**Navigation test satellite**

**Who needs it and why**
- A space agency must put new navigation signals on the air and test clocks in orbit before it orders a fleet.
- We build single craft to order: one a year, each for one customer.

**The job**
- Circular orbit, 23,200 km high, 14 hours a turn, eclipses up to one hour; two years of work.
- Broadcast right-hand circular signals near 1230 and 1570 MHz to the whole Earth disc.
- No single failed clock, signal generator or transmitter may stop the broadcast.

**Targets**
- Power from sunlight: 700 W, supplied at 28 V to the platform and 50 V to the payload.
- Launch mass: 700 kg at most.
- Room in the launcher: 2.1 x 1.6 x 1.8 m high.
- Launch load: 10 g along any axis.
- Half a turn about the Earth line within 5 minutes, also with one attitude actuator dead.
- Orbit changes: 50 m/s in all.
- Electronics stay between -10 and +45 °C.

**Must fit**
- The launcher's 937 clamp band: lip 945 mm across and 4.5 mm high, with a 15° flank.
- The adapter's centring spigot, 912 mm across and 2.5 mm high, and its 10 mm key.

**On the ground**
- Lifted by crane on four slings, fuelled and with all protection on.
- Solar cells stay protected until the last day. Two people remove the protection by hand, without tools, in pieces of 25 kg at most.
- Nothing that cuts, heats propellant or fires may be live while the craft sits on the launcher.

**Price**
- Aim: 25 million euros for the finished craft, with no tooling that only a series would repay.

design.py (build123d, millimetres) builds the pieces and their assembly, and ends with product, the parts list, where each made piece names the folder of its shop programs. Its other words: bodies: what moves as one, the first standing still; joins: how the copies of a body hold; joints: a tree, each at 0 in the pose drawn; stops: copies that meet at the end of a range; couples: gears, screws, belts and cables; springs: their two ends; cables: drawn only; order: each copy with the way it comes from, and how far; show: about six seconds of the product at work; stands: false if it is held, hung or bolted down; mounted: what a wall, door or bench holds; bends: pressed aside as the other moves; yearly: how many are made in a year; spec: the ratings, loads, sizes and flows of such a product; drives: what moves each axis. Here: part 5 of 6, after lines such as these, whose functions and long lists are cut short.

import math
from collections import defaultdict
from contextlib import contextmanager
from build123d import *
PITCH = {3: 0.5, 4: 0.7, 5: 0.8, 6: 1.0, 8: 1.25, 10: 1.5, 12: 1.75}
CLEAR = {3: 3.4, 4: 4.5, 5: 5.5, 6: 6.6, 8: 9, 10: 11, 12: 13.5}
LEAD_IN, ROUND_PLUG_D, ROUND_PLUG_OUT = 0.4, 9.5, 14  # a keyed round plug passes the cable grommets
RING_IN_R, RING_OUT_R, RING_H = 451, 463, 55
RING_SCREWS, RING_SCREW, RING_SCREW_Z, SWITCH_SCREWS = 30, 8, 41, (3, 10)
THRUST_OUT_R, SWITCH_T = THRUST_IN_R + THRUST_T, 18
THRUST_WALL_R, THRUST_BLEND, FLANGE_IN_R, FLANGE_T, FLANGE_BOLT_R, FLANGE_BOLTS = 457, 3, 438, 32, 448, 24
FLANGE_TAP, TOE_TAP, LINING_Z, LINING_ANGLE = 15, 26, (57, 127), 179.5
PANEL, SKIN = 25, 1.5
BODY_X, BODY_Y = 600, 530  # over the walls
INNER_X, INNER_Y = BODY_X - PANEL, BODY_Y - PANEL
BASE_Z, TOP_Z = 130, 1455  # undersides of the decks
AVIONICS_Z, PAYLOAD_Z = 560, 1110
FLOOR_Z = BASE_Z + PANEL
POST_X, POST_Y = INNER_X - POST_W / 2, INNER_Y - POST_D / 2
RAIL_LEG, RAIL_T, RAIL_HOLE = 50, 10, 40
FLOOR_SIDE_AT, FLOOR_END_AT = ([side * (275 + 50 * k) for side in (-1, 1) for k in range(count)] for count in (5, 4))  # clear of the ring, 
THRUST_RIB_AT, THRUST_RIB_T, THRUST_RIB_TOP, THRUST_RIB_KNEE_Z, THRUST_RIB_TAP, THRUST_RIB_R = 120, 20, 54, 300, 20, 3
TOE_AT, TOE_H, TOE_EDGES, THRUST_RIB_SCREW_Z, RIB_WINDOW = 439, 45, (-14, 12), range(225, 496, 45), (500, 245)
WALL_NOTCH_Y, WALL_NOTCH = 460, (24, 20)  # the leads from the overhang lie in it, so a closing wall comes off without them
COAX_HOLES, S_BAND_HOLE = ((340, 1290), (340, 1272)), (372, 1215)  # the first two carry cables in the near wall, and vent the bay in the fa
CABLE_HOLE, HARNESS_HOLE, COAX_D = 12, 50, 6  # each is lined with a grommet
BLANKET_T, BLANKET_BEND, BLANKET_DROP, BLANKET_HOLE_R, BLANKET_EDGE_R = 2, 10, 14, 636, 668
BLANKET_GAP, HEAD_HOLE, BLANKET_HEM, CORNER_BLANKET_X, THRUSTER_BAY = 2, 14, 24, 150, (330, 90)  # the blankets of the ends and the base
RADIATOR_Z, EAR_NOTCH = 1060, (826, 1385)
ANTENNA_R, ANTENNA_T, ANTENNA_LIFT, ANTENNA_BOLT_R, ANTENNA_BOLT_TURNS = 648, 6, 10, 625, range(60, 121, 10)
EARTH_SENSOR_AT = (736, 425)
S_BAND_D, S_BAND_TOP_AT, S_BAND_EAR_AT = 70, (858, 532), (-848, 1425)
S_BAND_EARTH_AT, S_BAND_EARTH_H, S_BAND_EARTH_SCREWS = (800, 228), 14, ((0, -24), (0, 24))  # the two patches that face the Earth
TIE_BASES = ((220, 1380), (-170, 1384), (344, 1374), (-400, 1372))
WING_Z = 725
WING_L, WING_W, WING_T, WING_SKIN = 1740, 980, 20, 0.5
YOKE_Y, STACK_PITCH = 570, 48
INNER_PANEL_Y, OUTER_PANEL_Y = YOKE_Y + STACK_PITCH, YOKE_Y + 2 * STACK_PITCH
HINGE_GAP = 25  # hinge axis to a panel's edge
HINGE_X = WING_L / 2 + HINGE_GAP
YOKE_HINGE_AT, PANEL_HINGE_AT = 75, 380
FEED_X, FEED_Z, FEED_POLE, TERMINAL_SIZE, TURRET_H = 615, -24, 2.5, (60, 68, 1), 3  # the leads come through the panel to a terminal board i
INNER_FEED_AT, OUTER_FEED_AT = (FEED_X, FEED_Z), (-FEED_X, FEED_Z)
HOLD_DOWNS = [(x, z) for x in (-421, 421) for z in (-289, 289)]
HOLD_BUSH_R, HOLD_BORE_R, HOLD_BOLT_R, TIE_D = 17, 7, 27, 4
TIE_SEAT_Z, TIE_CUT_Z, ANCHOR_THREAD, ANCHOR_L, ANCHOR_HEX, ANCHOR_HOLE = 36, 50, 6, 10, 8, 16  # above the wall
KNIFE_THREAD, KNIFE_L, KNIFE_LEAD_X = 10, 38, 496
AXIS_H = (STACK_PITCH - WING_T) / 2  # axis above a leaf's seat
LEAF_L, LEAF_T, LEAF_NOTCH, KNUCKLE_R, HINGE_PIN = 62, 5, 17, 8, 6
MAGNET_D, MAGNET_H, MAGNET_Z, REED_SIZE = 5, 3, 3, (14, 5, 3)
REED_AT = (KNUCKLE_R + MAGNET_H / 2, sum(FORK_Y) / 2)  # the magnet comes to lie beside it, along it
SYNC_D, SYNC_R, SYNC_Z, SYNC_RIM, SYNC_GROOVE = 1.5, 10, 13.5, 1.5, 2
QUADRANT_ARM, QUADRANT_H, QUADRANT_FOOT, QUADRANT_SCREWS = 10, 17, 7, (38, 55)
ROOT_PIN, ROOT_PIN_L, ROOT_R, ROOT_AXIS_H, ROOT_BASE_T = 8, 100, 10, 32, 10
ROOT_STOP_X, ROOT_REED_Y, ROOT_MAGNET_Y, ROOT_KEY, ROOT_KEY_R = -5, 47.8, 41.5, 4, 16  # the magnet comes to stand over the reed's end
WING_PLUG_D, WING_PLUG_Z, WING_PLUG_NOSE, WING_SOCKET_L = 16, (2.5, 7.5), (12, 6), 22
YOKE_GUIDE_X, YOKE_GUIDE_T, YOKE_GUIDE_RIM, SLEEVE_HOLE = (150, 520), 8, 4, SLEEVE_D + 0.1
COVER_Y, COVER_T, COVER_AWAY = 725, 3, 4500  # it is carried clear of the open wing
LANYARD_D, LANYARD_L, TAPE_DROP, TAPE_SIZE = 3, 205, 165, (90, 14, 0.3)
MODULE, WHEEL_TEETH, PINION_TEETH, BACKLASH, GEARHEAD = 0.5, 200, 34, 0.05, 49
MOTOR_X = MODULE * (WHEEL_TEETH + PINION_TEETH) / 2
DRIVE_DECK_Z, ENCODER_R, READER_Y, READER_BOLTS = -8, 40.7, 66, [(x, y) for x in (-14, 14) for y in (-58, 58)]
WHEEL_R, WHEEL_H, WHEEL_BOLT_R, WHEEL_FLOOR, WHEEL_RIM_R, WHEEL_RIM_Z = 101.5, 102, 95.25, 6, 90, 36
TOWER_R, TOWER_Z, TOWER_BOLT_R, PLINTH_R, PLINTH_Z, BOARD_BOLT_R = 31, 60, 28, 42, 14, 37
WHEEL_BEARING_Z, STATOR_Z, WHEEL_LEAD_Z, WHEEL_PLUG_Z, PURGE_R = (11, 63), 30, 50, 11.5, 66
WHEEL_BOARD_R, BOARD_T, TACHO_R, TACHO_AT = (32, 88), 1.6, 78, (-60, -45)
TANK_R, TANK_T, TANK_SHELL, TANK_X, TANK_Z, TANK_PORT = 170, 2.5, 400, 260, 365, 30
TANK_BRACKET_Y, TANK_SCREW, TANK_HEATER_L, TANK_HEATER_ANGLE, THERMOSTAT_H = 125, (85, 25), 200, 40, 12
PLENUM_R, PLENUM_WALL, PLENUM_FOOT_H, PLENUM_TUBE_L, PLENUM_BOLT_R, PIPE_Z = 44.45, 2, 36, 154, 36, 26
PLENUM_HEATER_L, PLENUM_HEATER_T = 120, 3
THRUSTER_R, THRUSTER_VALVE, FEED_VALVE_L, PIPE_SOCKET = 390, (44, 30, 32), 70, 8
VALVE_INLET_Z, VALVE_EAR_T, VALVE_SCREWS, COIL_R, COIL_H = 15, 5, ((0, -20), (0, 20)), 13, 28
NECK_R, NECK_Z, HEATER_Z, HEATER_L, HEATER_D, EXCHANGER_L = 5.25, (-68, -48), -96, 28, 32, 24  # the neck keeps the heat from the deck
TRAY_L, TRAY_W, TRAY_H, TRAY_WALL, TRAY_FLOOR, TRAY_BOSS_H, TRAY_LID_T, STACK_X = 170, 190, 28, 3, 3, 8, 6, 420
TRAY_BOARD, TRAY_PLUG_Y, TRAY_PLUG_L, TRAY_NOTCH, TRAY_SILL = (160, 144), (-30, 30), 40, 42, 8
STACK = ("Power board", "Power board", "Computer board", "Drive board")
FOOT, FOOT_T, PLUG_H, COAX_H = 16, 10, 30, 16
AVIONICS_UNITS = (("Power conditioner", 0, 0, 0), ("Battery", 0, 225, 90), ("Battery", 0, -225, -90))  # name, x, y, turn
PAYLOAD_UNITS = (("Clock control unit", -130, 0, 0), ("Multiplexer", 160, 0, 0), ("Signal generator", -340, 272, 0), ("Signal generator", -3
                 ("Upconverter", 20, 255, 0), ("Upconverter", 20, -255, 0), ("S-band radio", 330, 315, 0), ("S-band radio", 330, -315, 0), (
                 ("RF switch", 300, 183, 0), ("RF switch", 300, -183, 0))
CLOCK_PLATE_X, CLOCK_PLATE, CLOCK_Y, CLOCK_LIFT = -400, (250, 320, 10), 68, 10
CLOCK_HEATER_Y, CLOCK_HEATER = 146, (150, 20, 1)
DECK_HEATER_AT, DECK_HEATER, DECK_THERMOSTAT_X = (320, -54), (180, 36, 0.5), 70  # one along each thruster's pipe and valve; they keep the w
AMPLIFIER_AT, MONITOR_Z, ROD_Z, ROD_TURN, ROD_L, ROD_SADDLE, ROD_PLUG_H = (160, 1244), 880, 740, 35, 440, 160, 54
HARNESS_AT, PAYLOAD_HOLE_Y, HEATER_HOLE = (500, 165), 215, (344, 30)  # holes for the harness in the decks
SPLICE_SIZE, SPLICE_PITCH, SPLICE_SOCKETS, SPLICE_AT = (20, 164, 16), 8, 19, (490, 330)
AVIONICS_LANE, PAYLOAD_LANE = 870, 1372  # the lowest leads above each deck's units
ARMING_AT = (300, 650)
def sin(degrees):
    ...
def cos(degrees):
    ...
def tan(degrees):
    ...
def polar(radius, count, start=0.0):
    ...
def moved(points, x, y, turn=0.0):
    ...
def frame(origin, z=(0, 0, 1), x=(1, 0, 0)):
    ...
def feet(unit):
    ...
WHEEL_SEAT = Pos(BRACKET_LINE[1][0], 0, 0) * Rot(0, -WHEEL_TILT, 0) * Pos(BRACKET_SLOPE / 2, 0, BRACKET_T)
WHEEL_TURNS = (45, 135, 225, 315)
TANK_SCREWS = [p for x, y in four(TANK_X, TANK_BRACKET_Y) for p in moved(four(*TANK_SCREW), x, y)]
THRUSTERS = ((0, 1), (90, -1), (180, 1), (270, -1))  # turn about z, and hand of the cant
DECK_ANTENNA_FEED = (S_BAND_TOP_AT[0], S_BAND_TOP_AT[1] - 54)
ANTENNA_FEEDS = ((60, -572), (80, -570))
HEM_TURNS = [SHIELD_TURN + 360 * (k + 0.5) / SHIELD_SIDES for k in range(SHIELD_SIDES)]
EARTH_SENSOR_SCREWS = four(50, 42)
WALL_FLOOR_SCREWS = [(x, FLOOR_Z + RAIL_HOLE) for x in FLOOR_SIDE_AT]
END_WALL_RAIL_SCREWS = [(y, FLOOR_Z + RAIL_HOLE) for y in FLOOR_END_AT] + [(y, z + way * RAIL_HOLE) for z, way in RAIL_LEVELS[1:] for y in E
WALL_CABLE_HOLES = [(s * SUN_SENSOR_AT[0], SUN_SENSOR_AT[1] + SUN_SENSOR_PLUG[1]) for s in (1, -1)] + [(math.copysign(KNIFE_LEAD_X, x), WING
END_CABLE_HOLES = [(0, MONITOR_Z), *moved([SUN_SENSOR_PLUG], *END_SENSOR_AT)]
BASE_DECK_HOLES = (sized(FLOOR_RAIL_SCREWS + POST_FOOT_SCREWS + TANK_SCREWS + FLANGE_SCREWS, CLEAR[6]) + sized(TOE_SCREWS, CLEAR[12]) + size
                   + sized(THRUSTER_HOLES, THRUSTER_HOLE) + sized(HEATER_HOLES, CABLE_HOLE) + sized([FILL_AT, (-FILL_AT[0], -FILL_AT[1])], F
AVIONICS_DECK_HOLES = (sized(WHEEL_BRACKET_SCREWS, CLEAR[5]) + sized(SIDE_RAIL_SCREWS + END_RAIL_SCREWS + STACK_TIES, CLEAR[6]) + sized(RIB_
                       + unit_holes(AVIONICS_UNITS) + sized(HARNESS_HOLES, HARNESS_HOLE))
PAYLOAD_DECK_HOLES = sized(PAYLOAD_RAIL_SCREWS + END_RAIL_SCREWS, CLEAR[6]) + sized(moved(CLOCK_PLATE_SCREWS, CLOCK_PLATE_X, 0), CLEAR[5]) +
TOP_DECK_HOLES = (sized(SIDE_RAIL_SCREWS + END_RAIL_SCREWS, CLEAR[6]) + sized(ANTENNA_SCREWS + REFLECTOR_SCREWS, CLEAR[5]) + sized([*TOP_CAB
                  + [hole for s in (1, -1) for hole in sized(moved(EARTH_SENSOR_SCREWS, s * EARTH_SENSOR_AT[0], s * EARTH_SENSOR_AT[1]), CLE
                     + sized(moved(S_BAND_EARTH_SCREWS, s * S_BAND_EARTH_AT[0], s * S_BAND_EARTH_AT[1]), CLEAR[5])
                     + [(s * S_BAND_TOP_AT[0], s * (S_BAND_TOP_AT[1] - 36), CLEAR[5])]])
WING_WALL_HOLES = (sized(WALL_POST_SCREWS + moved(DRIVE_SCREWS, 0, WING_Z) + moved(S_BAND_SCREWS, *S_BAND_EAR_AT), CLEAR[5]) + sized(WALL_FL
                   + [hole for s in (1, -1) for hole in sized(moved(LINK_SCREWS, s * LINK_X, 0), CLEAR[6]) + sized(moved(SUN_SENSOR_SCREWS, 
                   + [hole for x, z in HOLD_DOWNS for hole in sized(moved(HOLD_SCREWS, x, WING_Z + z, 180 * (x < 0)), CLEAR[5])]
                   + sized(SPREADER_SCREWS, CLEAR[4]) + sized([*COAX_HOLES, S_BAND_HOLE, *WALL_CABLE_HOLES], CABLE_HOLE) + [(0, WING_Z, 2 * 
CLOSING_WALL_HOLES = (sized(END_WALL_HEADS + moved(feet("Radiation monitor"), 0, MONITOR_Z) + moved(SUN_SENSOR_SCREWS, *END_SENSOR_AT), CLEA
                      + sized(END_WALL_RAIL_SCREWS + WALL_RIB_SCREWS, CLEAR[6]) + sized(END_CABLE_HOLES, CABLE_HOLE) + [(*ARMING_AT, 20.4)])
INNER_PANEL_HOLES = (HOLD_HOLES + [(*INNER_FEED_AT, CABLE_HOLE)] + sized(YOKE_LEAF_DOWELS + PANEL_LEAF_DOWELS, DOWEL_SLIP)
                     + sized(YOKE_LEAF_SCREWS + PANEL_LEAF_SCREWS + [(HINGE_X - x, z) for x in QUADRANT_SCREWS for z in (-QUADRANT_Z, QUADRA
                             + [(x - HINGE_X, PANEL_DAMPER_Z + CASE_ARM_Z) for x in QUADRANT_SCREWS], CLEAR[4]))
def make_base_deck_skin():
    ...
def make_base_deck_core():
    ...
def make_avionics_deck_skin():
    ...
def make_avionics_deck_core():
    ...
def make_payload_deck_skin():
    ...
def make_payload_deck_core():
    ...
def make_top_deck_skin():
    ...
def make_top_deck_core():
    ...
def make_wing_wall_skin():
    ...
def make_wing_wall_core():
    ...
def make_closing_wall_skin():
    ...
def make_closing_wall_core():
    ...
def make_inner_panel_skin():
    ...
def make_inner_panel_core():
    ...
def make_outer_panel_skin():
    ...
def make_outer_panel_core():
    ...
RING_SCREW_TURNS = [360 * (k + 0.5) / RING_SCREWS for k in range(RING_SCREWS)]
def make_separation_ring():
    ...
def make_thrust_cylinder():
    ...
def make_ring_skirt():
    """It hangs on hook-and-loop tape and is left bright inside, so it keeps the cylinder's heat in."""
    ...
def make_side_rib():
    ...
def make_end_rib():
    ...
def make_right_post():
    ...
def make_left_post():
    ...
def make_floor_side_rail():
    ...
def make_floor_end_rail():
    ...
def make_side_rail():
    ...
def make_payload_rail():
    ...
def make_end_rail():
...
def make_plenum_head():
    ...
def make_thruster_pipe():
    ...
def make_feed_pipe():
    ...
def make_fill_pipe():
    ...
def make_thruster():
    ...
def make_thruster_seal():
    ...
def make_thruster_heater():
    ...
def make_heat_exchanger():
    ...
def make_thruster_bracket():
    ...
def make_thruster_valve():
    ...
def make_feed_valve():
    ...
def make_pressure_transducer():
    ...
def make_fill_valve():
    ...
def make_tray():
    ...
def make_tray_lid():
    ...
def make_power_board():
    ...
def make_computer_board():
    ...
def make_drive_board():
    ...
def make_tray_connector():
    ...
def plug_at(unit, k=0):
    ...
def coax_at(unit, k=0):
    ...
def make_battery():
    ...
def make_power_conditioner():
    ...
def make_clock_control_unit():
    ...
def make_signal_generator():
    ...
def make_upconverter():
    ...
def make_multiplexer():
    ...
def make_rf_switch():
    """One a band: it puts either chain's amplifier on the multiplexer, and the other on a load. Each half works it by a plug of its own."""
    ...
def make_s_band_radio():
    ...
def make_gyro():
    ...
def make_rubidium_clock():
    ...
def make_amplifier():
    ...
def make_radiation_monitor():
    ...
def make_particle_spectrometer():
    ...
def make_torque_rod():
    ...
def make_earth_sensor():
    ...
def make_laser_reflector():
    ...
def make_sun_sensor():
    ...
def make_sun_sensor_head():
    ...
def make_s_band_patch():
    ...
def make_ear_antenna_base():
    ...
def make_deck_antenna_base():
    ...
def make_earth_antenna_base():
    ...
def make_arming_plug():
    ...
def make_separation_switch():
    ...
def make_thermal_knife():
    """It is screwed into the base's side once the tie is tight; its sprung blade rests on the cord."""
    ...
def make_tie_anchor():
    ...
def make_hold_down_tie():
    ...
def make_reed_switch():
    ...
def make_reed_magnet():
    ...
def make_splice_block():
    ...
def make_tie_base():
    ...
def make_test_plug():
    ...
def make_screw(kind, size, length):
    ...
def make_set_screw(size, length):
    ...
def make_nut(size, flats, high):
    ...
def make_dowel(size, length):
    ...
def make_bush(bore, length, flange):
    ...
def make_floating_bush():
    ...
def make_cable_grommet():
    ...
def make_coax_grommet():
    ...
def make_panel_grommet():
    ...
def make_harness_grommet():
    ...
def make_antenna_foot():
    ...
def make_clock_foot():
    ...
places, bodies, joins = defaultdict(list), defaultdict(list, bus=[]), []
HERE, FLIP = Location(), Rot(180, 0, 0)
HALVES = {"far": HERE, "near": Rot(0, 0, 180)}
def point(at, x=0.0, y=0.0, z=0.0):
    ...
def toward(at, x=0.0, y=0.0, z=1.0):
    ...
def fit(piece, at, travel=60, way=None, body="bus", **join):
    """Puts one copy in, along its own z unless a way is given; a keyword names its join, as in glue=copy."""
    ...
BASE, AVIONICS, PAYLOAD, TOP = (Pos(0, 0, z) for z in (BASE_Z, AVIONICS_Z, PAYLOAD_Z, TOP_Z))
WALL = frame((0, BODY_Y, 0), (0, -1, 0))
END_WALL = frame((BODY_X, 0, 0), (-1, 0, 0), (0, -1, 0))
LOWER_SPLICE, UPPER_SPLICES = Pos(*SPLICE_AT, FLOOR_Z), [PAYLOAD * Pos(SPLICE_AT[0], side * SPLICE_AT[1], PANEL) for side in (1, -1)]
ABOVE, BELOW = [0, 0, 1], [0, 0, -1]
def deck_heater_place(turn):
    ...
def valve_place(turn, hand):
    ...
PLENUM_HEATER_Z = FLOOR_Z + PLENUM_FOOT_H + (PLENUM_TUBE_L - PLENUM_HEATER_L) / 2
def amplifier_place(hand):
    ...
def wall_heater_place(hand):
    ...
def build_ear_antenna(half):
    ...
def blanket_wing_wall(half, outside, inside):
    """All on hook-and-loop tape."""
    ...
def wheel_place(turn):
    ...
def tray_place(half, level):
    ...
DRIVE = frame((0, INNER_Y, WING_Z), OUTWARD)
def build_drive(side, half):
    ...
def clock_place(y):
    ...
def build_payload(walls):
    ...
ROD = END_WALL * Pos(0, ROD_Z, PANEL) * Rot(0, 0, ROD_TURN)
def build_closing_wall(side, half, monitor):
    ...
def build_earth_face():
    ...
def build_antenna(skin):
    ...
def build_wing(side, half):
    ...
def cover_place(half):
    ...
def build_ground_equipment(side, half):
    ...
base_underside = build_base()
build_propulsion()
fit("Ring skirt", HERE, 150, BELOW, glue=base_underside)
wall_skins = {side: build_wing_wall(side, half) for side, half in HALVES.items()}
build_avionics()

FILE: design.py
build_payload([inside for _, inside in wall_skins.values()])
top_underside, top_skin = build_earth_face()
build_antenna(top_skin)
for side, half in HALVES.items():
    build_drive(side, half)
for (side, half), monitor_name, blanket_name in zip(HALVES.items(), ("Radiation monitor", "Particle spectrometer"), ("Overhang blanket", "Reflector blanket")):
    build_closing_wall(side, half, monitor_name)
    fit(blanket_name, half * TOP * Pos(0, 0, -BLANKET_T), 30, BELOW, glue=top_underside)
    fit("Corner blanket", half * BASE * Pos(0, 0, -BLANKET_T), 150, BELOW, glue=base_underside)
fit("Base blanket", BASE * Pos(0, 0, -BLANKET_T), 150, BELOW, glue=base_underside)
for side, half in HALVES.items():
    build_ear_antenna(half)
    blanket_wing_wall(half, *wall_skins[side])
    build_wing(side, half)
    build_ground_equipment(side, half)


# Each lead is a bundle with its returns. The ties that lace the bundles to decks and walls, and the test plugs' wires, are left off

cables = []
POWER, SIGNAL, COAX, BLUE, EARTH = "white plastic", "grey plastic", "copper", "#2f5fb8 plastic", "steel"
X, Y, Z = Vector(1, 0, 0), Vector(0, 1, 0), Vector(0, 0, 1)


def lead(d, finish, way, at=HERE, body="bus", bend=3.6):
    """A cable along straight runs whose corners are rounded; a point's fourth entry names the body that carries it from there on."""
    points, through = [Vector(point(at, *tuple(p)[:3])) for p in way], []
    for k, here in enumerate(points):
        body = way[k][3] if len(tuple(way[k])) > 3 else body
        before = (here - points[k - 1] if k else points[1] - here).normalized()
        after = (points[k + 1] - here).normalized() if k + 1 < len(points) else before
        back = bend * d * tan(before.get_angle(after) / 2)
        for spot, heading in ((here - before * back, before), (here + after * back, after))[:1 + (back > 0.1)]:
            through.append([body, [round(v, 2) for v in spot], [round(v, 4) for v in heading]])
    cables.append({"d": d, "finish": finish, "through": through})


def port(at, x, y, z, stub=0):
    """The way out of a plug, along the z of its unit."""
    return [Vector(point(at, x, y, z + out)) for out in ((0, stub) if stub else (0,))]


def overhead(d, finish, start, end, lane, at=HERE):
    """A lead that rises from the end of one way to its lane above the units, and comes down on the other."""
    lead(d, finish, [*start, (*tuple(start[-1])[:2], lane), (*tuple(end[-1])[:2], lane), *end[::-1]], at)


def unit_places(deck, units, name):
    return [deck * Pos(x, y, PANEL) * Rot(0, 0, turn) for kind, x, y, turn in units if kind == name]


CONDITIONER, BATTERY = (unit_places(AVIONICS, AVIONICS_UNITS, name)[0] for name in ("Power conditioner", "Battery"))


def plug(at, unit, pin=0, k=0, stub=0):
    x, y, z = plug_at(unit, k)
    return port(at, x, y + 9 * pin, z, stub)


def socket(level, k, pin):
    """One of the six leads in the plug of a tray of the far stack; the lower trays' leads rise further out."""
    tail = Vector(point(tray_place(HERE, level), -TRAY_BOARD[0] / 2 - TRAY_PLUG_L, TRAY_PLUG_Y[k] + 5 * (pin % 3 - 1), TRAY_BOSS_H + BOARD_T + 9.5 - 6.5 * (pin // 3)))
    return [tail, tail - X * (24 + 18 * (len(STACK) - 1 - level) + 8 * (pin // 3))]


def splice(at, k):
    return port(at, 0, SPLICE_PITCH * (k - SPLICE_SOCKETS // 2), SPLICE_SIZE[2])


def service_loop(way, z, aside=50):
    """The way out of a plug on a closing wall, with slack enough to plug it while the wall is held off."""
    return [*way, Vector(way[-1].X, way[-1].Y, z), Vector(way[-1].X, way[-1].Y + aside, z)]


def knife_way(x, z):
    """From inside the far wall to a thermal knife's plug."""
    hole, y = math.copysign(KNIFE_LEAD_X, x), BODY_Y + TIE_CUT_Z
    return [(hole, INNER_Y - 35, WING_Z + z), (hole, y, WING_Z + z), (x + math.copysign(HOLD_BUSH_R + KNIFE_L, x), y, WING_Z + z)]


def wire_avionics(half):
    lanes = iter(range(AVIONICS_LANE, PAYLOAD_Z, 8))

    def link(d, finish, start, end):
        overhead(d, finish, start, end, next(lanes), half)

    def opposite(way):
        return [Vector(-p.X, -p.Y, p.Z) for p in way]

    source = [plug(CONDITIONER, "Power conditioner", pin, k) for k in range(3) for pin in (-1, 0, 1)]
    link(5, POWER, source[0], socket(0, 0, 1))
    link(6, POWER, source[2], service_loop(port(END_WALL, *ARMING_AT, PANEL + 10, 30), 1040))
    link(8, POWER, source[3], plug(BATTERY, "Battery"))
    link(6, POWER, source[5], port(DRIVE * FLIP, -4, 0, 80 - DRIVE_PLATE_Z, 30))  # slip ring: the wing's current
    link(3, SIGNAL, socket(3, 1, 4), port(DRIVE * FLIP, 4, 0, 80 - DRIVE_PLATE_Z, 20))  # slip ring: the reed switches
    link(4, POWER, source[7], socket(2, 0, 1))
    link(4, POWER, socket(0, 1, 0), socket(3, 0, 1))
    for k, turn in ((8, WHEEL_TURNS[0]), (6, WHEEL_TURNS[-1])):
        link(4, POWER, source[k], port(wheel_place(turn) * WHEEL_SEAT * WHEEL_PLUG, 0, 0, 34, 20))
    link(4, POWER, socket(3, 1, 0), port(DRIVE * FLIP, MOTOR_X, 0, 82 - DRIVE_PLATE_Z, 20))  # stepper
    upper, lower = (Vector(0, INNER_Y + DRIVE_DECK_Z - 5, WING_Z + side * READER_Y) for side in (1, -1))
    link(4, SIGNAL, socket(3, 1, 1), [upper])
    link(4, SIGNAL, socket(3, 1, 2), [lower, lower - Z * 40, lower + Vector(110, -50, -40)])
    for pin, (u, v) in zip((0, 3), END_CABLE_HOLES):  # monitor, Sun sensor
        link(4, SIGNAL, socket(2, 1, pin), service_loop(port(END_WALL, u, v, PANEL + ROUND_PLUG_OUT, 18), v - 80, 140))
    rod = port(ROD, 0, 0, ROD_PLUG_H, 24)
    link(3, POWER, socket(3, 1, 3), [*rod, rod[-1] - Y * 100])
    link(4, POWER, socket(1, 1, 3), opposite(socket(1, 1, 5)))  # the other wing's spare knives
    link(3, SIGNAL, socket(2, 0, 3), opposite(socket(2, 0, 5)))  # CAN between the stacks
    hole = Vector(*HARNESS_AT, 0)
    trunks = ((5, POWER, socket(1, 1, 1), 0), (4, SIGNAL, socket(2, 1, 2), 6), (5, POWER, socket(0, 1, 1), 16),
              (5, POWER, source[1], 17), (5, POWER, socket(1, 0, 1), 18))  # to the base; the last two run through the separation switches, as does the supply of tray 1's heaters, down the fourth and up the third
    for n, (d, finish, start, k) in enumerate(trunks):
        end = splice(LOWER_SPLICE, k)[0]
        link(d, finish, start, [end, (end.X, end.Y, 470 + 6 * n), hole + X * 7 * (n - 2) + Z * 545])
    for pin, (x, z) in zip((2, 0), HOLD_DOWNS[1::2]):  # upper thermal knives
        start = socket(1, 1, pin)
        lead(4, POWER, [*start, (start[1].X, start[1].Y, WING_Z + z), *knife_way(x, z)], half)


def wire_base(half):
    lanes = iter(range(FLOOR_Z + 45, TANK_Z, 6))
    aisle = Vector(TANK_X + TANK_R + 25, TOE_AT - 24, 0)  # between a tank and the ribs
    slots = iter(moved([(x, z) for z in (-6, 6) for x in (-10, 0, 10)], *RIB_WINDOW))
    valves = [valve_place(*thruster) for thruster in THRUSTERS[:2]]
    coils = [port(valve * frame((COIL_R, 0, THRUSTER_VALVE[2] + COIL_H / 2), (1, 0, 0), (0, 1, 0)), 0, 0, 0, 40)[::-1] for valve in valves]

    def branch(k, d, *way):
        start, lane = splice(LOWER_SPLICE, k)[0], next(lanes)
        lead(d, POWER, [start, (start.X, start.Y, lane), *[(x, y, lane if z is None else z) for x, y, z in way]], half)

    def through_rib():
        x, z = next(slots)
        return [(x, THRUST_RIB_AT + side * 30, z) for side in (1, -1)]

    branch(1, 3, *through_rib(), coils[0][0] + X * 20, coils[0][1])
    branch(12, 3, (aisle.X, aisle.Y, None), (80, aisle.Y, None), (40, coils[1][0].Y, None), *coils[1])
    for k, (turn, _), valve, screw_k in zip((2, 11), THRUSTERS, valves, SWITCH_SCREWS):  # through one hole: a heater's lead and a separation switch's
        heater = port(valve * frame((-HEATER_D / 2, 0, HEATER_Z + HEATER_L / 2), (-1, 0, 0), (0, 1, 0)), 0, 0, 0, 16)
        for n, d, off, z in ((k, 3, -2.2, FLOOR_Z + 22), (3 + turn // 90 * 12, 4, 2.2, FLOOR_Z + 28)):
            way_round = [(aisle.X, aisle.Y, None), (-20, aisle.Y, None)] if turn else through_rib()
            near, hole = moved([(THRUSTER_R + (10 if turn else 40), 50 + off), (HEATER_HOLE[0], HEATER_HOLE[1] + off)], 0, 0, turn)
            switch = [(*polar(r, 1, RING_SCREW_TURNS[screw_k])[0], 22) for r in (RING_IN_R - 60, RING_IN_R - SWITCH_T - 0.14)]
            branch(n, d, *way_round, (*near, z), (*hole, z), *([(*hole, heater[1].Z), *heater[::-1]] if n == k else [(*hole, 22), *switch]))
    for k, y, end in ((10, 82, [(15, 82, TANK_Z)]), (9, 45, [(63, 11, TANK_Z)])):  # feed valve, transducer
        branch(k, 3, (aisle.X, aisle.Y, None), (63, aisle.Y, None), (63, y, None), (63, y, TANK_Z), *end)
    middle = PLENUM_HEATER_Z + PLENUM_HEATER_L / 2
    branch(14, 3, (aisle.X, aisle.Y, None), (40, aisle.Y, None), (0, 120, middle), (0, PLENUM_R + THERMOSTAT_H, middle))
    branch(13, 3, *through_rib(), (aisle.X + 20, 0, TANK_Z), (TANK_X + TANK_R + TANK_T + THERMOSTAT_H, 0, TANK_Z))
    for k, (x, z) in zip((8, 7), HOLD_DOWNS[::2]):  # lower thermal knives
        start = splice(LOWER_SPLICE, k)[0]
        lead(4, POWER, [start, (start.X, start.Y, WING_Z + z), *([(side * aisle.X, aisle.Y, WING_Z + z) for side in (1, -1)] if x < 0 else []), *knife_way(x, z)], half)
    for k, (turn, _) in zip((4, 5), THRUSTERS):  # deck heaters
        end, top = port(deck_heater_place(turn), DECK_THERMOSTAT_X, 0, THERMOSTAT_H, 30)
        branch(k, 3, *([(aisle.X, aisle.Y, None), (100, aisle.Y, None), (top.X, top.Y, None)] if turn else [*through_rib(), (aisle.X, top.Y, top.Z), top]), end)

def wire_payload(half, hand):
    """Each half feeds the chain on its own side; hand is +1 on the far side."""
    lanes = iter(PAYLOAD_LANE + 5 * (k % 16) for k in range(99))
    block_at = UPPER_SPLICES[hand < 0]
    units = {name: unit_places(PAYLOAD, PAYLOAD_UNITS, name)[-1 if hand < 0 else 0] for name, *_ in PAYLOAD_UNITS}
    units["Rubidium clock"] = clock_place(hand * CLOCK_Y)
    amplifiers = [half * amplifier_place(side) for side in (1, -1)]

    def link(d, finish, start, end):
        overhead(d, finish, start, end, next(lanes))

    def jack(unit, k, at=None, stub=0):
        return port(at or units[unit], *coax_at(unit, k), stub)

    hole = Vector(HARNESS_AT[0], hand * PAYLOAD_HOLE_Y, 0)
    for k, source in enumerate((plug(CONDITIONER, "Power conditioner", 0, 1), socket(2, 1, 1))):  # power and data trunks
        start = [Vector(point(half, *p)) for p in source]
        lane, up, end = PAYLOAD_Z - 30 - 8 * k, hole + X * (10 * k - 5), splice(block_at, (SPLICE_SOCKETS - 1) * k)[0]
        top = PAYLOAD_Z + 110 + 10 * k
        lead(5, (POWER, SIGNAL)[k], [*start, (start[-1].X, start[-1].Y, lane), up + Z * lane, up + Z * top, (end.X, end.Y, top), end])
    loads = [plug(units[name], name, hand if name == "Clock control unit" else 0) for name in ("Rubidium clock", "Clock control unit", "Signal generator", "Upconverter", "S-band radio", "Gyro")]
    loads += [plug(at, "Amplifier", stub=20) for at in amplifiers]
    loads += [port(clock_place(hand * CLOCK_HEATER_Y), 0, 0, THERMOSTAT_H)]
    loads += [port(half * WALL, *hole, PANEL + ROUND_PLUG_OUT, 56) for hole in WALL_CABLE_HOLES[:2]]
    for k, load in enumerate(loads):
        start = splice(block_at, k + 1)
        if k < 9:
            link(4, POWER, start, load)
        else:
            lead(4, SIGNAL, [*start, (start[0].X, start[0].Y, load[1].Z), *load[::-1]])
    switches = unit_places(PAYLOAD, PAYLOAD_UNITS, "RF switch")
    for n, side in enumerate((1, -1)):
        link(3, POWER, splice(block_at, 13 + n), plug(switches[n], "RF switch", k=int(hand > 0)))
        start, (end, out) = splice(block_at, 15 + n)[0], port(half * wall_heater_place(side), 0, 0, THERMOSTAT_H, 50 + 8 * n)
        lead(4, POWER, [start, start + Z * (40 + 8 * n), (start.X - 32, out.Y, start.Z + 40 + 8 * n), (start.X - 80, out.Y, out.Z), out, end])
    for d, finish, start, (x, y), aside in ((4, SIGNAL, splice(block_at, 12), EARTH_SENSOR_AT, 0), (3, COAX, jack("S-band radio", 0), DECK_ANTENNA_FEED, 6),
                                            (3, COAX, jack("S-band radio", 2), S_BAND_EARTH_AT, -6)):  # in by the closing wall's notch
        low, high, notch = TOP_Z - ROUND_PLUG_OUT - 18, TOP_Z - WALL_NOTCH[1] / 2, WALL_NOTCH_Y + aside
        way = [(x, y, TOP_Z - ROUND_PLUG_OUT), (x, y, low), (BODY_X + 55, notch, low), (BODY_X + 20, notch, high), (POST_X, notch, high)]
        overhead(d, finish, start, [Vector(point(half, *p)) for p in way], PAYLOAD_LANE + aside)

    k = int(hand > 0)
    link(3, COAX, jack("Rubidium clock", 0), jack("Clock control unit", 3 * k))
    link(3, COAX, jack("Clock control unit", 1 + k), jack("Signal generator", 0))
    link(3, COAX, jack("Signal generator", 1), jack("Upconverter", 0))
    for n, at in enumerate(amplifiers):
        link(3, COAX, jack("Upconverter", 1 + n), jack("Amplifier", 1, at, 14))
        link(3, COAX, jack("Amplifier", 0, at, 22), jack("RF switch", 2 * k, switches[n]))
    link(3, COAX, jack("RF switch", 1), jack("Multiplexer", 3 * k))
    for n, ((x, z), (feed_x, feed_y)) in enumerate(zip(COAX_HOLES, moved(ANTENNA_FEEDS, 0, 0, 180)) if hand < 0 else ()):  # one a band; they sag across the near wall, up to the antenna
        way = [(feed_x, feed_y, TOP_Z - ROUND_PLUG_OUT), (feed_x, feed_y, TOP_Z - 35), (feed_x + 90, feed_y, 1365 - 12 * n), (150, feed_y - 8, 1305 - 14 * n), (x, BODY_Y + 26, z), (x, INNER_Y - 60 - 12 * n, z)]
        link(COAX_D, BLUE, jack("Multiplexer", 1 + n), [Vector(point(half, *p)) for p in way])
    x, z = S_BAND_HOLE
    way = [(S_BAND_EAR_AT[0] + 28, 535, 1400), (-760, 535, 1400), (-680, 548, 1356), (-440, 548, 1356), *[(bx + dx, 535, bz) for bx, bz in sorted(TIE_BASES) for dx in (-12, 12)][:-1],
           (x, 535, TIE_BASES[2][1]), (x, 542, z), (x, INNER_Y - 40, z)]
    link(3, BLUE, jack("S-band radio", 1), [Vector(point(half, *p)) for p in way])


def wrap(wing, body, anchor, z, pulleys, finish):
    """A loop of rope along a body, round pulleys (x, y, radius), anticlockwise, and pinned to the first, which is the anchor's."""
    headings = [rope_heading(a, b) for a, b in zip(pulleys, pulleys[1:] + pulleys[:1])]
    through = []
    for (x, y, r), before, after in zip(pulleys, headings[-1:] + headings, headings):
        sweep = (after - before) % 360 if r > 0 else -((before - after) % 360)
        count = math.ceil(abs(sweep) / 30)
        for heading in (before + sweep * n / count for n in range(count + 1)):
            through.append([body, point(wing, x + r * sin(heading), y - r * cos(heading), z), toward(wing, cos(heading), sin(heading), 0)])
    cables.append({"d": SYNC_D, "finish": finish, "through": through[1:] + [[anchor, *through[0][1:]]]})


def wire_wing(side, half):
    wing = half * Pos(0, 0, WING_Z)
    shaft, yoke, inner, outer = (f"{side} {link}" for link in ("drive shaft", "yoke", "inner panel", "outer panel"))
    wrap(wing, yoke, inner, -SYNC_Z, YOKE_LOOP, "stainless steel")  # steel along the metal yoke and aramid along the carbon panel, so that each grows with heat much as its link does
    wrap(wing, inner, outer, SYNC_Z, PANEL_LOOP, "#d8c23a plastic")
    under_bar, on_yoke, on_inner, on_outer = YOKE_Y - 16, YOKE_Y + WING_T / 2 + 2, INNER_PANEL_Y + WING_T / 2 + 2, OUTER_PANEL_Y - WING_T / 2 - 2
    seat = YOKE_Y - ROOT_AXIS_H
    wing_plug = seat + WING_PLUG_Z[1]
    lead(7, POWER, [(0, INNER_Y + DRIVE_PLATE_Z, 0), (0, seat + 2 - WING_SOCKET_L, 0)], wing, shaft)  # slip ring to the wing's socket

    def to_yoke(z, over=0.0):
        """From the wing's plug, with a loop at the root hinge on the side away from the rope, through both guides' eyes."""
        y = under_bar + over
        return [(-over, wing_plug, z), (-over, y, z), (62, y, z, yoke), (80, y - 6, z + 30), (112, y - 2, z + 30), (132, YOKE_Y + over, z), (YOKE_GUIDE_X[1] + 30, YOKE_Y + over, z)]

    def to_inner(z, over=0.0):
        return [(740, YOKE_Y + over, z), (800, on_yoke + over, z), (HINGE_X + 25 + over, on_yoke + over, z), (HINGE_X + 25 + over, on_inner + over, z, inner)]

    for pole, finish in ((1, "#b8650f plastic"), (-1, "black plastic")):  # two leads to each panel
        z, feed_z, turret = 1.1 * pole - 3, FEED_Z + pole * FEED_POLE, WING_T / 2 + TURRET_H
        x = OUTER_FEED_AT[0]
        way = [(-HINGE_X - 14, on_inner, z), (-HINGE_X - 14, on_outer, z, outer), (x - 150, on_outer, z), (x - 80, on_outer, feed_z), (x - 40, on_outer - 9, feed_z), (x, on_outer - 9, feed_z),
               (x, OUTER_PANEL_Y + turret, feed_z)]
        lead(2, finish, to_yoke(1.1 * pole + 2.2) + to_inner(z) + way, wing, shaft, 4)
        x = INNER_FEED_AT[0]
        way = [(x + 150, on_inner + 4.8, z), (x + 80, on_inner + 4.8, feed_z), (x + 40, on_inner + 9, feed_z), (x, on_inner + 9, feed_z), (x, INNER_PANEL_Y - turret, feed_z)]
        lead(2, finish, to_yoke(1.1 * pole - 2.2) + to_inner(z, 4.8) + way, wing, shaft, 4)
    y, reed_end = seat + ROOT_STOP_H - 3.5, REED_AT[0] + REED_SIZE[0] / 2  # a twisted pair to each reed switch
    lead(1.2, SIGNAL, [(3, wing_plug, 4.5), (3, seat + 13, 4.5), (15, seat + 17, 16), (15, seat + 17, ROOT_REED_Y), (7, y, ROOT_REED_Y), (ROOT_STOP_X + REED_SIZE[2], y, ROOT_REED_Y)], wing, shaft)
    x, y, z = HINGE_X - HINGE_GAP + 3, YOKE_Y + (WING_T - REED_SIZE[2]) / 2, YOKE_HINGE_AT + REED_AT[1]
    lead(1.2, SIGNAL, to_yoke(1, 2.4) + [(700, YOKE_Y, 6), (760, under_bar, 6), (x, under_bar, 6), (x, under_bar, z), (x, y, z), (HINGE_X - reed_end, y, z)], wing, shaft)
    x, y, z, back = HINGE_GAP - 3 - HINGE_X, INNER_PANEL_Y + (WING_T - REED_SIZE[2]) / 2, PANEL_HINGE_AT - REED_AT[1], on_inner - 1
    way = [(800, on_inner + 2.4, -3), (770, back, 2.5), (-800, back, 2.5), (-800, back, z - 28), (x, back, z - 28), (x, y, z - 13), (x, y, z), (reed_end - HINGE_X, y, z)]
    lead(1.2, SIGNAL, to_yoke(-1, 2.4) + to_inner(-3, 2.4) + way, wing, shaft)
    lead(1.2, EARTH, to_yoke(-3, 2.4) + to_inner(-5, 2.4) + [(800, on_inner + 2.4, -5), (770, INNER_PANEL_Y + WING_T / 2, -12)], wing, shaft)  # earths the yoke on its way, then both panels
    way = [(-820, INNER_PANEL_Y + WING_T / 2, -12), (-840, on_inner, -12), (-HINGE_X - 14, on_inner, -12), (-HINGE_X - 14, on_outer, -12, outer), (-840, on_outer, -12), (-820, OUTER_PANEL_Y - WING_T / 2, -12)]
    lead(1.2, EARTH, way, wing, inner)
    for x, z in HOLD_DOWNS:  # each pin's lanyard hangs under its tape
        drop = [(x, z - 13, COVER_T + 3), (x + 4, z - 60, COVER_T + 1.7), (x, z - TAPE_DROP + 20, COVER_T + 1.7), (x, z - TAPE_DROP - 12, COVER_T + 1.7),
                (x + 12, z - LANYARD_L, COVER_T + 1.7), (x - 14, z - LANYARD_L - 8, COVER_T + 1.7), (x - 4, z - TAPE_DROP - 9, COVER_T + 1.7)]
        lead(LANYARD_D, "white plastic", drop, cover_place(half), f"{side} cover", 3.1)


def earth_tab(at, x, y):
    """A braid from a blanket that lies under a face to the screw head beside it."""
    lead(1.2, EARTH, [(x, y + HEAD_HOLE, -BLANKET_T), (x, y + HEAD_HOLE / 2, -BLANKET_T - 1.5), (x, y + 3, -BLANKET_T - 1.5)], at)


for (side, half), hand in zip(HALVES.items(), (1, -1)):
    wire_avionics(half)
    wire_base(half)
    wire_payload(half, hand)
    wire_wing(side, half)
    earth_tab(half * END_WALL, *END_WALL_RAIL_SCREWS[0])
    earth_tab(half * TOP, *moved(EARTH_SENSOR_SCREWS, *EARTH_SENSOR_AT)[0])
    earth_tab(half * BASE, INNER_X - RAIL_HOLE, FLOOR_END_AT[-1])
    earth_tab(half * BASE, *TANK_SCREWS[0])
    earth_tab(half * WALL, *WALL_FLOOR_SCREWS[0])
    for side in (1, -1):  # each ear blanket to the wall's skin, and the ring blanket to the ring
        lead(1.2, EARTH, [(side * (EAR_NOTCH[0] + x), EAR_NOTCH[1] + 50, PANEL + z) for x, z in ((-10, BLANKET_T), (-4, BLANKET_T + 3), (4, BLANKET_T + 3), (12, 0))], half * WALL)
    lead(1.2, EARTH, [(FLANGE_IN_R, 0, LINING_Z[0] + 5), (FLANGE_IN_R + 6, 0, RING_H - 5), (RING_IN_R, 0, RING_H - 8)], half * Rot(0, 0, 60))
    plate_z = TOP_Z + PANEL + ANTENNA_LIFT + ANTENNA_T / 2  # the deck blanket, on which the hoods are taped, to a screw in the antenna plate
    lead(1.2, EARTH, [(ANTENNA_R + 16, 0, SHIELD_FOOT_Z), (ANTENNA_R + 10, 0, plate_z), (ANTENNA_R + 2, 0, plate_z)], half * Rot(0, 0, HEM_TURNS[0]))
for turn in WHEEL_TURNS:  # inside a wheel: three phase wires of 0.5 mm2 and the Hall bundle from stator to board, and four such wires from the connector
    inside = wheel_place(turn) * WHEEL_SEAT
    for d, finish, y, z in ((1.3, POWER, -1.5, -1), (1.3, POWER, 0, -1), (1.3, POWER, 1.5, -1), (1.8, SIGNAL, 0, 1)):
        lead(d, finish, [(z - 21, y, STATOR_Z + 13.2), (z - 21, y, WHEEL_LEAD_Z + z), (-52 - z, y, WHEEL_LEAD_Z + z), (-52 - z, y, PLINTH_Z + BOARD_T)], inside, bend=3.2)
    for x in (-3, -1, 1, 3):
        lead(1.3, POWER, [(x, WHEEL_R - 11, WHEEL_PLUG_Z - 2), (x, 80, WHEEL_PLUG_Z - 2), (x, 80, PLINTH_Z)], inside, bend=3.2)


def copies(name, piece):
    return [at * piece for at in places[name]]


if __name__ == "__main__":
    assembly = Compound(children=[
        *copies("Base deck skin", make_base_deck_skin()),  # Base deck skin
        *copies("Base deck core", make_base_deck_core()),  # Base deck core
        *copies("Cable grommet", make_cable_grommet()),  # Cable grommet
        *copies("Splice block", make_splice_block()),  # Splice block
        *copies("Fill valve", make_fill_valve()),  # Fill valve
        *copies("Floor side rail", make_floor_side_rail()),  # Floor side rail
        *copies("Floor end rail", make_floor_end_rail()),  # Floor end rail
        *copies("Side rail", make_side_rail()),  # Side rail
        *copies("Payload rail", make_payload_rail()),  # Payload rail
        *copies("End rail", make_end_rail()),  # End rail
        *copies("Thrust cylinder", make_thrust_cylinder()),  # Thrust cylinder
        *copies("Separation ring", make_separation_ring()),  # Separation ring
        *copies("Separation switch", make_separation_switch()),  # Separation switch
        *copies("Nut M8", make_nut(8, 13, 6.8)),  # Nut M8
        *copies("Ring blanket", make_ring_blanket()),  # Ring blanket
        *copies("Deck heater", make_deck_heater()),  # Deck heater
        *copies("Side rib", make_side_rib()),  # Side rib
        *copies("End rib", make_end_rib()),  # End rib
        *copies("Nut M6", make_nut(6, 10, 5.2)),  # Nut M6
        *copies("Plenum foot", make_plenum_foot()),  # Plenum foot
        *copies("Plenum tube", make_plenum_tube()),  # Plenum tube
        *copies("Plenum heater", make_plenum_heater()),  # Plenum heater
        *copies("Plenum head", make_plenum_head()),  # Plenum head
        *copies("Thruster pipe", make_thruster_pipe()),  # Thruster pipe
        *copies("Thruster valve", make_thruster_valve()),  # Thruster valve
        *copies("Thruster bracket", make_thruster_bracket()),  # Thruster bracket
        *copies("Feed valve", make_feed_valve()),  # Feed valve
        *copies("Pressure transducer", make_pressure_transducer()),  # Pressure transducer
        *copies("Thruster seal", make_thruster_seal()),  # Thruster seal
        *copies("Thruster", make_thruster()),  # Thruster
        *copies("Heat exchanger", make_heat_exchanger()),  # Heat exchanger
        *copies("Thruster heater", make_thruster_heater()),  # Thruster heater
        *copies("Tank shell", make_tank_shell()),  # Tank shell
        *copies("Tank baffle", make_tank_baffle()),  # Tank baffle
        *copies("Tank dome", make_tank_dome()),  # Tank dome
        *copies("Tank boss", make_tank_boss()),  # Tank boss
        *copies("Tank bracket", make_tank_bracket()),  # Tank bracket
        *copies("Tank heater", make_tank_heater()),  # Tank heater
        *copies("Fill pipe", make_fill_pipe()),  # Fill pipe
        *copies("Feed pipe", make_feed_pipe()),  # Feed pipe
        *copies("Ring skirt", make_ring_skirt()),  # Ring skirt
        *copies("Wing wall skin", make_wing_wall_skin()),  # Wing wall skin
        *copies("Wing wall core", make_wing_wall_core()),  # Wing wall core
        *copies("Right post", make_right_post()),  # Right post
        *copies("Left post", make_left_post()),  # Left post
        *copies("Heat spreader", make_heat_spreader()),  # Heat spreader
        *copies("Coax grommet", make_coax_grommet()),  # Coax grommet
        *copies("Tie base", make_tie_base()),  # Tie base
        *copies("Wall heater", make_wall_heater()),  # Wall heater
        *copies("Amplifier", make_amplifier()),  # Amplifier
        *copies("Sun sensor", make_sun_sensor()),  # Sun sensor
        *copies("Sun sensor head", make_sun_sensor_head()),  # Sun sensor head
        *copies("Ear cleat", make_ear_cleat()),  # Ear cleat
        *copies("Test plug", make_test_plug()),  # Test plug
        *copies("Thermal knife", make_thermal_knife()),  # Thermal knife
        *copies("Hold-down base", make_hold_down_base()),  # Hold-down base
        *copies("Avionics deck skin", make_avionics_deck_skin()),  # Avionics deck skin
        *copies("Avionics deck core", make_avionics_deck_core()),  # Avionics deck core
        *copies("Harness grommet", make_harness_grommet()),  # Harness grommet
        *copies("Wheel base", make_wheel_base()),  # Wheel base
        *copies("Purge plug", make_set_screw(6, 6)),  # Purge plug
        *copies("Wheel connector", make_wheel_connector()),  # Wheel connector
        *copies("Wheel board", make_wheel_board()),  # Wheel board
        *copies("Tacho sensor", make_tacho_sensor()),  # Tacho sensor
        *copies("Wheel bearing outer ring", make_wheel_bearing_outer_ring()),  # Wheel bearing outer ring
        *copies("Wheel bearing inner ring", make_wheel_bearing_inner_ring()),  # Wheel bearing inner ring
        *copies("Wheel shaft", make_wheel_shaft()),  # Wheel shaft
        *copies("Wheel rotor", make_wheel_rotor()),  # Wheel rotor
        *copies("Wheel stator", make_wheel_stator()),  # Wheel stator
        *copies("Wave washer", make_wave_washer()),  # Wave washer
        *copies("Tower cap", make_tower_cap()),  # Tower cap
        *copies("Hub spacer", make_hub_spacer()),  # Hub spacer
        *copies("Flywheel", make_flywheel()),  # Flywheel
        *copies("Flywheel nut", make_nut(8, 13, 6.8)),  # Flywheel nut
        *copies("Wheel seal", make_wheel_seal()),  # Wheel seal
        *copies("Wheel cover", make_wheel_cover()),  # Wheel cover
        *copies("Wheel bracket", make_wheel_bracket()),  # Wheel bracket
        *copies("Power conditioner", make_power_conditioner()),  # Power conditioner
        *copies("Battery", make_battery()),  # Battery
        *copies("Power board", make_power_board()),  # Power board
        *copies("Tray connector", make_tray_connector()),  # Tray connector
        *copies("Tray", make_tray()),  # Tray
        *copies("Computer board", make_computer_board()),  # Computer board
        *copies("Drive board", make_drive_board()),  # Drive board
        *copies("Tray lid", make_tray_lid()),  # Tray lid
        *copies("Payload deck skin", make_payload_deck_skin()),  # Payload deck skin
        *copies("Payload deck core", make_payload_deck_core()),  # Payload deck core
        *copies("Clock plate", make_clock_plate()),  # Clock plate
        *copies("Clock foot", make_clock_foot()),  # Clock foot
        *copies("Clock heater", make_clock_heater()),  # Clock heater
        *copies("Heat pipe", make_heat_pipe()),  # Heat pipe
        *copies("Rubidium clock", make_rubidium_clock()),  # Rubidium clock
        *copies("Clock control unit", make_clock_control_unit()),  # Clock control unit
        *copies("Multiplexer", make_multiplexer()),  # Multiplexer
        *copies("RF switch", make_rf_switch()),  # RF switch
        *copies("Signal generator", make_signal_generator()),  # Signal generator
        *copies("Upconverter", make_upconverter()),  # Upconverter
        *copies("S-band radio", make_s_band_radio()),  # S-band radio
        *copies("Gyro", make_gyro()),  # Gyro
        *copies("Top deck skin", make_top_deck_skin()),  # Top deck skin
        *copies("Top deck core", make_top_deck_core()),  # Top deck core
        *copies("Rim blanket", make_rim_blanket()),  # Rim blanket
        *copies("Deck blanket", make_deck_blanket()),  # Deck blanket
        *copies("Antenna foot", make_antenna_foot()),  # Antenna foot
        *copies("Antenna plate", make_antenna_plate()),  # Antenna plate
        *copies("Beam former", make_beam_former()),  # Beam former
        *copies("Antenna dielectric", make_antenna_dielectric()),  # Antenna dielectric
        *copies("Lower patch", make_lower_patch()),  # Lower patch
        *copies("Upper dielectric", make_upper_dielectric()),  # Upper dielectric
        *copies("Upper patch", make_upper_patch()),  # Upper patch
        *copies("Laser reflector", make_laser_reflector()),  # Laser reflector
        *copies("Earth sensor", make_earth_sensor()),  # Earth sensor
        *copies("Sensor hood", make_sensor_hood()),  # Sensor hood
        *copies("Deck antenna base", make_deck_antenna_base()),  # Deck antenna base
        *copies("Earth antenna base", make_earth_antenna_base()),  # Earth antenna base
        *copies("S-band patch", make_s_band_patch()),  # S-band patch
        *copies("Sunshield", make_sunshield()),  # Sunshield
        *copies("Stay crown", make_stay_crown()),  # Stay crown
        *copies("Drive housing", make_drive_housing()),  # Drive housing
        *copies("Drive bearing outer ring", make_drive_bearing_outer_ring()),  # Drive bearing outer ring
        *copies("Drive bearing inner ring", make_drive_bearing_inner_ring()),  # Drive bearing inner ring
        *copies("Drive shaft", make_drive_shaft()),  # Drive shaft
        *copies("Wing socket", make_wing_socket()),  # Wing socket
        *copies("Bearing spacer", make_bearing_spacer()),  # Bearing spacer
        *copies("Encoder ring", make_encoder_ring()),  # Encoder ring
        *copies("Encoder reader", make_encoder_reader()),  # Encoder reader
        *copies("Gear wheel", make_gear_wheel()),  # Gear wheel
        *copies("Stepper case", make_stepper_case()),  # Stepper case
        *copies("Stepper shaft", make_stepper_shaft()),  # Stepper shaft
        *copies("Pinion", make_pinion()),  # Pinion
        *copies("Drive back plate", make_drive_back_plate()),  # Drive back plate
        *copies("Slip ring stator", make_slip_ring_stator()),  # Slip ring stator
        *copies("Slip ring rotor", make_slip_ring_rotor()),  # Slip ring rotor
        *copies("Closing wall skin", make_closing_wall_skin()),  # Closing wall skin
        *copies("Closing wall core", make_closing_wall_core()),  # Closing wall core
        *copies("Torque rod", make_torque_rod()),  # Torque rod
        *copies("Radiation monitor", make_radiation_monitor()),  # Radiation monitor
        *copies("Arming plug", make_arming_plug()),  # Arming plug
        *copies("Particle spectrometer", make_particle_spectrometer()),  # Particle spectrometer
        *copies("Wall blanket", make_wall_blanket()),  # Wall blanket
        *copies("Overhang blanket", make_overhang_blanket()),  # Overhang blanket
        *copies("Reflector blanket", make_reflector_blanket()),  # Reflector blanket
        *copies("Corner blanket", make_corner_blanket()),  # Corner blanket
        *copies("Base blanket", make_base_blanket()),  # Base blanket
        *copies("Wing wall blanket", make_wing_wall_blanket()),  # Wing wall blanket
        *copies("Ear blanket", make_ear_blanket()),  # Ear blanket
        *copies("Ear antenna base", make_ear_antenna_base()),  # Ear antenna base
        *copies("Root fork", make_root_fork()),  # Root fork
        *copies("Wing plug", make_wing_plug()),  # Wing plug
        *copies("Latch", make_latch()),  # Latch
        *copies("Latch tooth", make_latch_tooth()),  # Latch tooth
        *copies("Root tooth", make_root_tooth()),  # Root tooth
        *copies("Reed switch", make_reed_switch()),  # Reed switch
        *copies("Root pulley", make_root_pulley()),  # Root pulley
        *copies("Yoke root", make_yoke_root()),  # Yoke root
        *copies("Yoke tube", make_yoke_tube()),  # Yoke tube
        *copies("Yoke sleeve guide", make_yoke_sleeve_guide()),  # Yoke sleeve guide
        *copies("Yoke rope guide", make_yoke_rope_guide()),  # Yoke rope guide
        *copies("Yoke tip", make_yoke_tip()),  # Yoke tip
        *copies("Root bush", make_bush(ROOT_PIN, 10, 15)),  # Root bush
        *copies("Reed magnet", make_reed_magnet()),  # Reed magnet
        *copies("Hinge fork", make_hinge_fork()),  # Hinge fork
        *copies("Sync quadrant", make_sync_quadrant()),  # Sync quadrant
        *copies("Root spring", make_root_spring()),  # Root spring
        *copies("Root arbor", make_root_arbor()),  # Root arbor
        *copies("Damper case", make_damper_case()),  # Damper case
        *copies("Damper lever", make_damper_lever()),  # Damper lever
        *copies("Line damper case", make_line_damper_case()),  # Line damper case
        *copies("Line damper lever", make_line_damper_lever()),  # Line damper lever
        *copies("Turnbuckle", make_turnbuckle()),  # Turnbuckle
        *copies("Rope tensioner", make_rope_tensioner()),  # Rope tensioner
        *copies("Rope sleeve", make_rope_sleeve()),  # Rope sleeve
        *copies("Hinge spring", make_hinge_spring()),  # Hinge spring
        *copies("Hinge arbor", make_hinge_arbor()),  # Hinge arbor
        *copies("Inner panel skin", make_inner_panel_skin()),  # Inner panel skin
        *copies("Inner panel core", make_inner_panel_core()),  # Inner panel core
        *copies("Panel grommet", make_panel_grommet()),  # Panel grommet
        *copies("Solar cells", make_solar_cells()),  # Solar cells
        *copies("Cell terminal", make_cell_terminal()),  # Cell terminal
        *copies("Hold-down bush", make_hold_down_bush()),  # Hold-down bush
        *copies("Hinge tongue", make_hinge_tongue()),  # Hinge tongue
        *copies("Hinge bush", make_bush(HINGE_PIN, 8, 12)),  # Hinge bush
        *copies("Floating bush", make_floating_bush()),  # Floating bush
        *copies("Cable guide", make_cable_guide()),  # Cable guide
        *copies("Guide pulley", make_guide_pulley()),  # Guide pulley
        *copies("Panel sleeve guide", make_panel_sleeve_guide()),  # Panel sleeve guide
        *copies("Panel rope guide", make_panel_rope_guide()),  # Panel rope guide
        *copies("Outer panel skin", make_outer_panel_skin()),  # Outer panel skin
        *copies("Outer panel core", make_outer_panel_core()),  # Outer panel core
        *copies("Tie cap", make_tie_cap()),  # Tie cap
        *copies("Hold-down tie", make_hold_down_tie()),  # Hold-down tie
        *copies("Tie anchor", make_tie_anchor()),  # Tie anchor
        *copies("Lifting link", make_lifting_link()),  # Lifting link
        *copies("Ground cover", make_ground_cover()),  # Ground cover
        *copies("Cover rib", make_cover_rib()),  # Cover rib
        *copies("Cover upright", make_cover_upright()),  # Cover upright
        *copies("Cover handle", make_cover_handle()),  # Cover handle
        *copies("Cover pad", make_cover_pad()),  # Cover pad
        *copies("Cover stand-off", make_cover_stand_off()),  # Cover stand-off
        *copies("Cover pin", make_cover_pin()),  # Cover pin
        *copies("Lanyard tape", make_lanyard_tape()),  # Lanyard tape
        *copies("Button screw M3x12", make_screw("Button", 3, 12)),  # Button screw M3x12
        *copies("Button screw M3x5", make_screw("Button", 3, 5)),  # Button screw M3x5
        *copies("Button screw M3x6", make_screw("Button", 3, 6)),  # Button screw M3x6
        *copies("Button screw M3x8", make_screw("Button", 3, 8)),  # Button screw M3x8
        *copies("Button screw M4x10", make_screw("Button", 4, 10)),  # Button screw M4x10
        *copies("Button screw M4x25", make_screw("Button", 4, 25)),  # Button screw M4x25

        *copies("Button screw M4x35", make_screw("Button", 4, 35)),  # Button screw M4x35
        *copies("Button screw M5x12", make_screw("Button", 5, 12)),  # Button screw M5x12
        *copies("Button screw M5x16", make_screw("Button", 5, 16)),  # Button screw M5x16
        *copies("Button screw M8x16", make_screw("Button", 8, 16)),  # Button screw M8x16
        *copies("Button screw M8x45", make_screw("Button", 8, 45)),  # Button screw M8x45
        *copies("Cap screw M3x10", make_screw("Cap", 3, 10)),  # Cap screw M3x10
        *copies("Cap screw M3x12", make_screw("Cap", 3, 12)),  # Cap screw M3x12
        *copies("Cap screw M3x6", make_screw("Cap", 3, 6)),  # Cap screw M3x6
        *copies("Cap screw M3x8", make_screw("Cap", 3, 8)),  # Cap screw M3x8
        *copies("Cap screw M4x12", make_screw("Cap", 4, 12)),  # Cap screw M4x12
        *copies("Cap screw M4x14", make_screw("Cap", 4, 14)),  # Cap screw M4x14
        *copies("Cap screw M4x16", make_screw("Cap", 4, 16)),  # Cap screw M4x16
        *copies("Cap screw M5x16", make_screw("Cap", 5, 16)),  # Cap screw M5x16
        *copies("Cap screw M5x30", make_screw("Cap", 5, 30)),  # Cap screw M5x30
        *copies("Cap screw M5x35", make_screw("Cap", 5, 35)),  # Cap screw M5x35
        *copies("Cap screw M5x40", make_screw("Cap", 5, 40)),  # Cap screw M5x40
        *copies("Cap screw M5x45", make_screw("Cap", 5, 45)),  # Cap screw M5x45
        *copies("Cap screw M6x150", make_screw("Cap", 6, 150)),  # Cap screw M6x150
        *copies("Cap screw M6x35", make_screw("Cap", 6, 35)),  # Cap screw M6x35
        *copies("Cap screw M6x40", make_screw("Cap", 6, 40)),  # Cap screw M6x40
        *copies("Cap screw M6x55", make_screw("Cap", 6, 55)),  # Cap screw M6x55
        *copies("Cap screw M8x50", make_screw("Cap", 8, 50)),  # Cap screw M8x50
        *copies("Cap screw M12x90", make_screw("Cap", 12, 90)),  # Cap screw M12x90
        *copies("Dowel 3x20", make_dowel(3, 20)),  # Dowel 3x20
        *copies("Dowel 4x12", make_dowel(4, 12)),  # Dowel 4x12
        *copies("Dowel 4x20", make_dowel(4, 20)),  # Dowel 4x20
        *copies("Dowel 6x90", make_dowel(6, 90)),  # Dowel 6x90
        *copies("Dowel 8x100", make_dowel(8, 100)),  # Dowel 8x100
        *copies("Set screw M3x4", make_set_screw(3, 4)),  # Set screw M3x4
    ])


def made(name, material, finish, **more):
    return {name: {"folder": name.lower().replace(" ", "_").replace("-", "_"), "material": material, "finish": finish, **more}}


def bought(name, what, finish, grams, material="aluminium", **more):
    return {name: {"bought": what, "material": material, "finish": finish, "grams": grams, **more}}


def tapped(size, points, start, end, pitch=None, male=False):
    return [{"male": male, "d": size, "pitch": pitch or PITCH[size], "from": [x, y, start], "to": [x, y, end]} for x, y in points]


def arm_threads(side, z):
    return [{"male": False, "d": 4, "pitch": PITCH[4], "from": [x, side * AXIS_H, z], "to": [x, -side * ARM_FOOT, z]} for x in QUADRANT_SCREWS]


def core(name, square_metres, thickness, density, holes):
    spools = [diameter for _, _, diameter in holes if diameter < CABLE_HOLE or diameter in CLEAR.values()]
    large = sum(diameter >= CLEAR[6] for diameter in spools)
    what = f"aluminium honeycomb core, {density} kg/m3, {thickness:g} thick, cut to shape, with {len(spools)} potted aluminium through-spool inserts at its bolt holes"
    return bought(f"{name} core", what + f", {large} of them potted 36 across" * (large > 0), "aluminium", round(square_metres * thickness * density + 8 * len(spools) + 14 * large))


def unit(name, what, finish, grams):
    return bought(name, what, finish, grams, threads=tapped(5, feet(name), 0, FOOT_T))


def screw_entries():
    names = [name.split() for name in places if name.startswith(("Cap screw", "Button screw", "Set screw"))]
    return {" ".join(words): {"bought": f"{dict(Cap='ISO4762', Button='ISO7380', Set='ISO4026')[words[0]]} {words[2]}", "finish": "stainless steel"} for words in names}


ALLOY, SHEET, STRONG, STAINLESS, FREE_STAINLESS = "aluminium 6061-T6", "aluminium 5052-H32", "aluminium 7075-T6", "stainless steel 304", "stainless steel 303"
BLACK, GOLD, PALE, BRIGHT = "#16181a paint", "#c9b26a anodised aluminium", "#d5dad2 paint", "aluminium"
CORE_T, ORIGIN = PANEL - 2 * SKIN, [(0, 0)]
STEPPER = f"hybrid stepper NEMA 17, 1.8 degrees, 30 ohm, 28 V 0.24 A, 0.15 N m, with planetary gearbox {GEARHEAD} to 1, 3 N m"
WHEEL_MOTOR = "frameless torque motor 50 x 8, bore 26, wound for 28 V, 0.14 N m at 2.5 A, Hall sensors"
SLIP_RING = "slip ring capsule, 12 tracks, 4 at 10 A and 8 at 2 A, 100 V"
WING_CONNECTOR = "keyed blind-mate connector, 16 across, 4 pins of 10 A and 8 of 2 A, 100 V,"
ENCODER = "magnetic encoder ring and reader 81, bore 40, absolute 18 bit, 5 V"
DAMPER = "rotary viscous damper with foot and lever, 35 N m s/rad, 20 N m"
LINE_DAMPER = "rotary viscous damper with two arms, 24 across, 10 N m s/rad, 6 N m"
TIE = "aramid hold-down tie, 4 across, 8 kN, with M6 anchor and M5 end fitting"
CELL_ARRAY = ("silicon solar cells 82 x 54 with cover glass on insulating film, two strings of 150 with shunt diodes, wired by bus bars "
              "to a polyimide terminal board with two solder turrets and two blocking diodes, 175 W at 60 V")
CARBON = "carbon-fibre laminate sheet, 0.5 thick, cut to shape"
THIN_BEARING = "thin section bearing 50 x 66 x 8, angular, 5 kN"

product = {
    "name": "Navigation test satellite",
    "yearly": 1,
    "pieces": {
        **made("Base deck skin", SHEET, BLACK), **core("Base deck", 1.27, CORE_T, 130, BASE_DECK_HOLES),
        **made("Avionics deck skin", SHEET, GOLD), **core("Avionics deck", 1.09, CORE_T, 95, AVIONICS_DECK_HOLES),
        **made("Payload deck skin", SHEET, GOLD), **core("Payload deck", 1.09, CORE_T, 95, PAYLOAD_DECK_HOLES),
        **made("Top deck skin", SHEET, BLACK), **core("Top deck", 2.0, CORE_T, 95, TOP_DECK_HOLES),
        **made("Wing wall skin", SHEET, BLACK), **core("Wing wall", 1.68, CORE_T, 95, WING_WALL_HOLES),
        **made("Closing wall skin", SHEET, BLACK), **core("Closing wall", 1.31, CORE_T, 95, CLOSING_WALL_HOLES),
        **bought("Inner panel skin", CARBON, "#16181a plastic", 1360, "carbon fibre"), **core("Inner panel", 1.7, WING_T - 2 * WING_SKIN, 32, INNER_PANEL_HOLES),
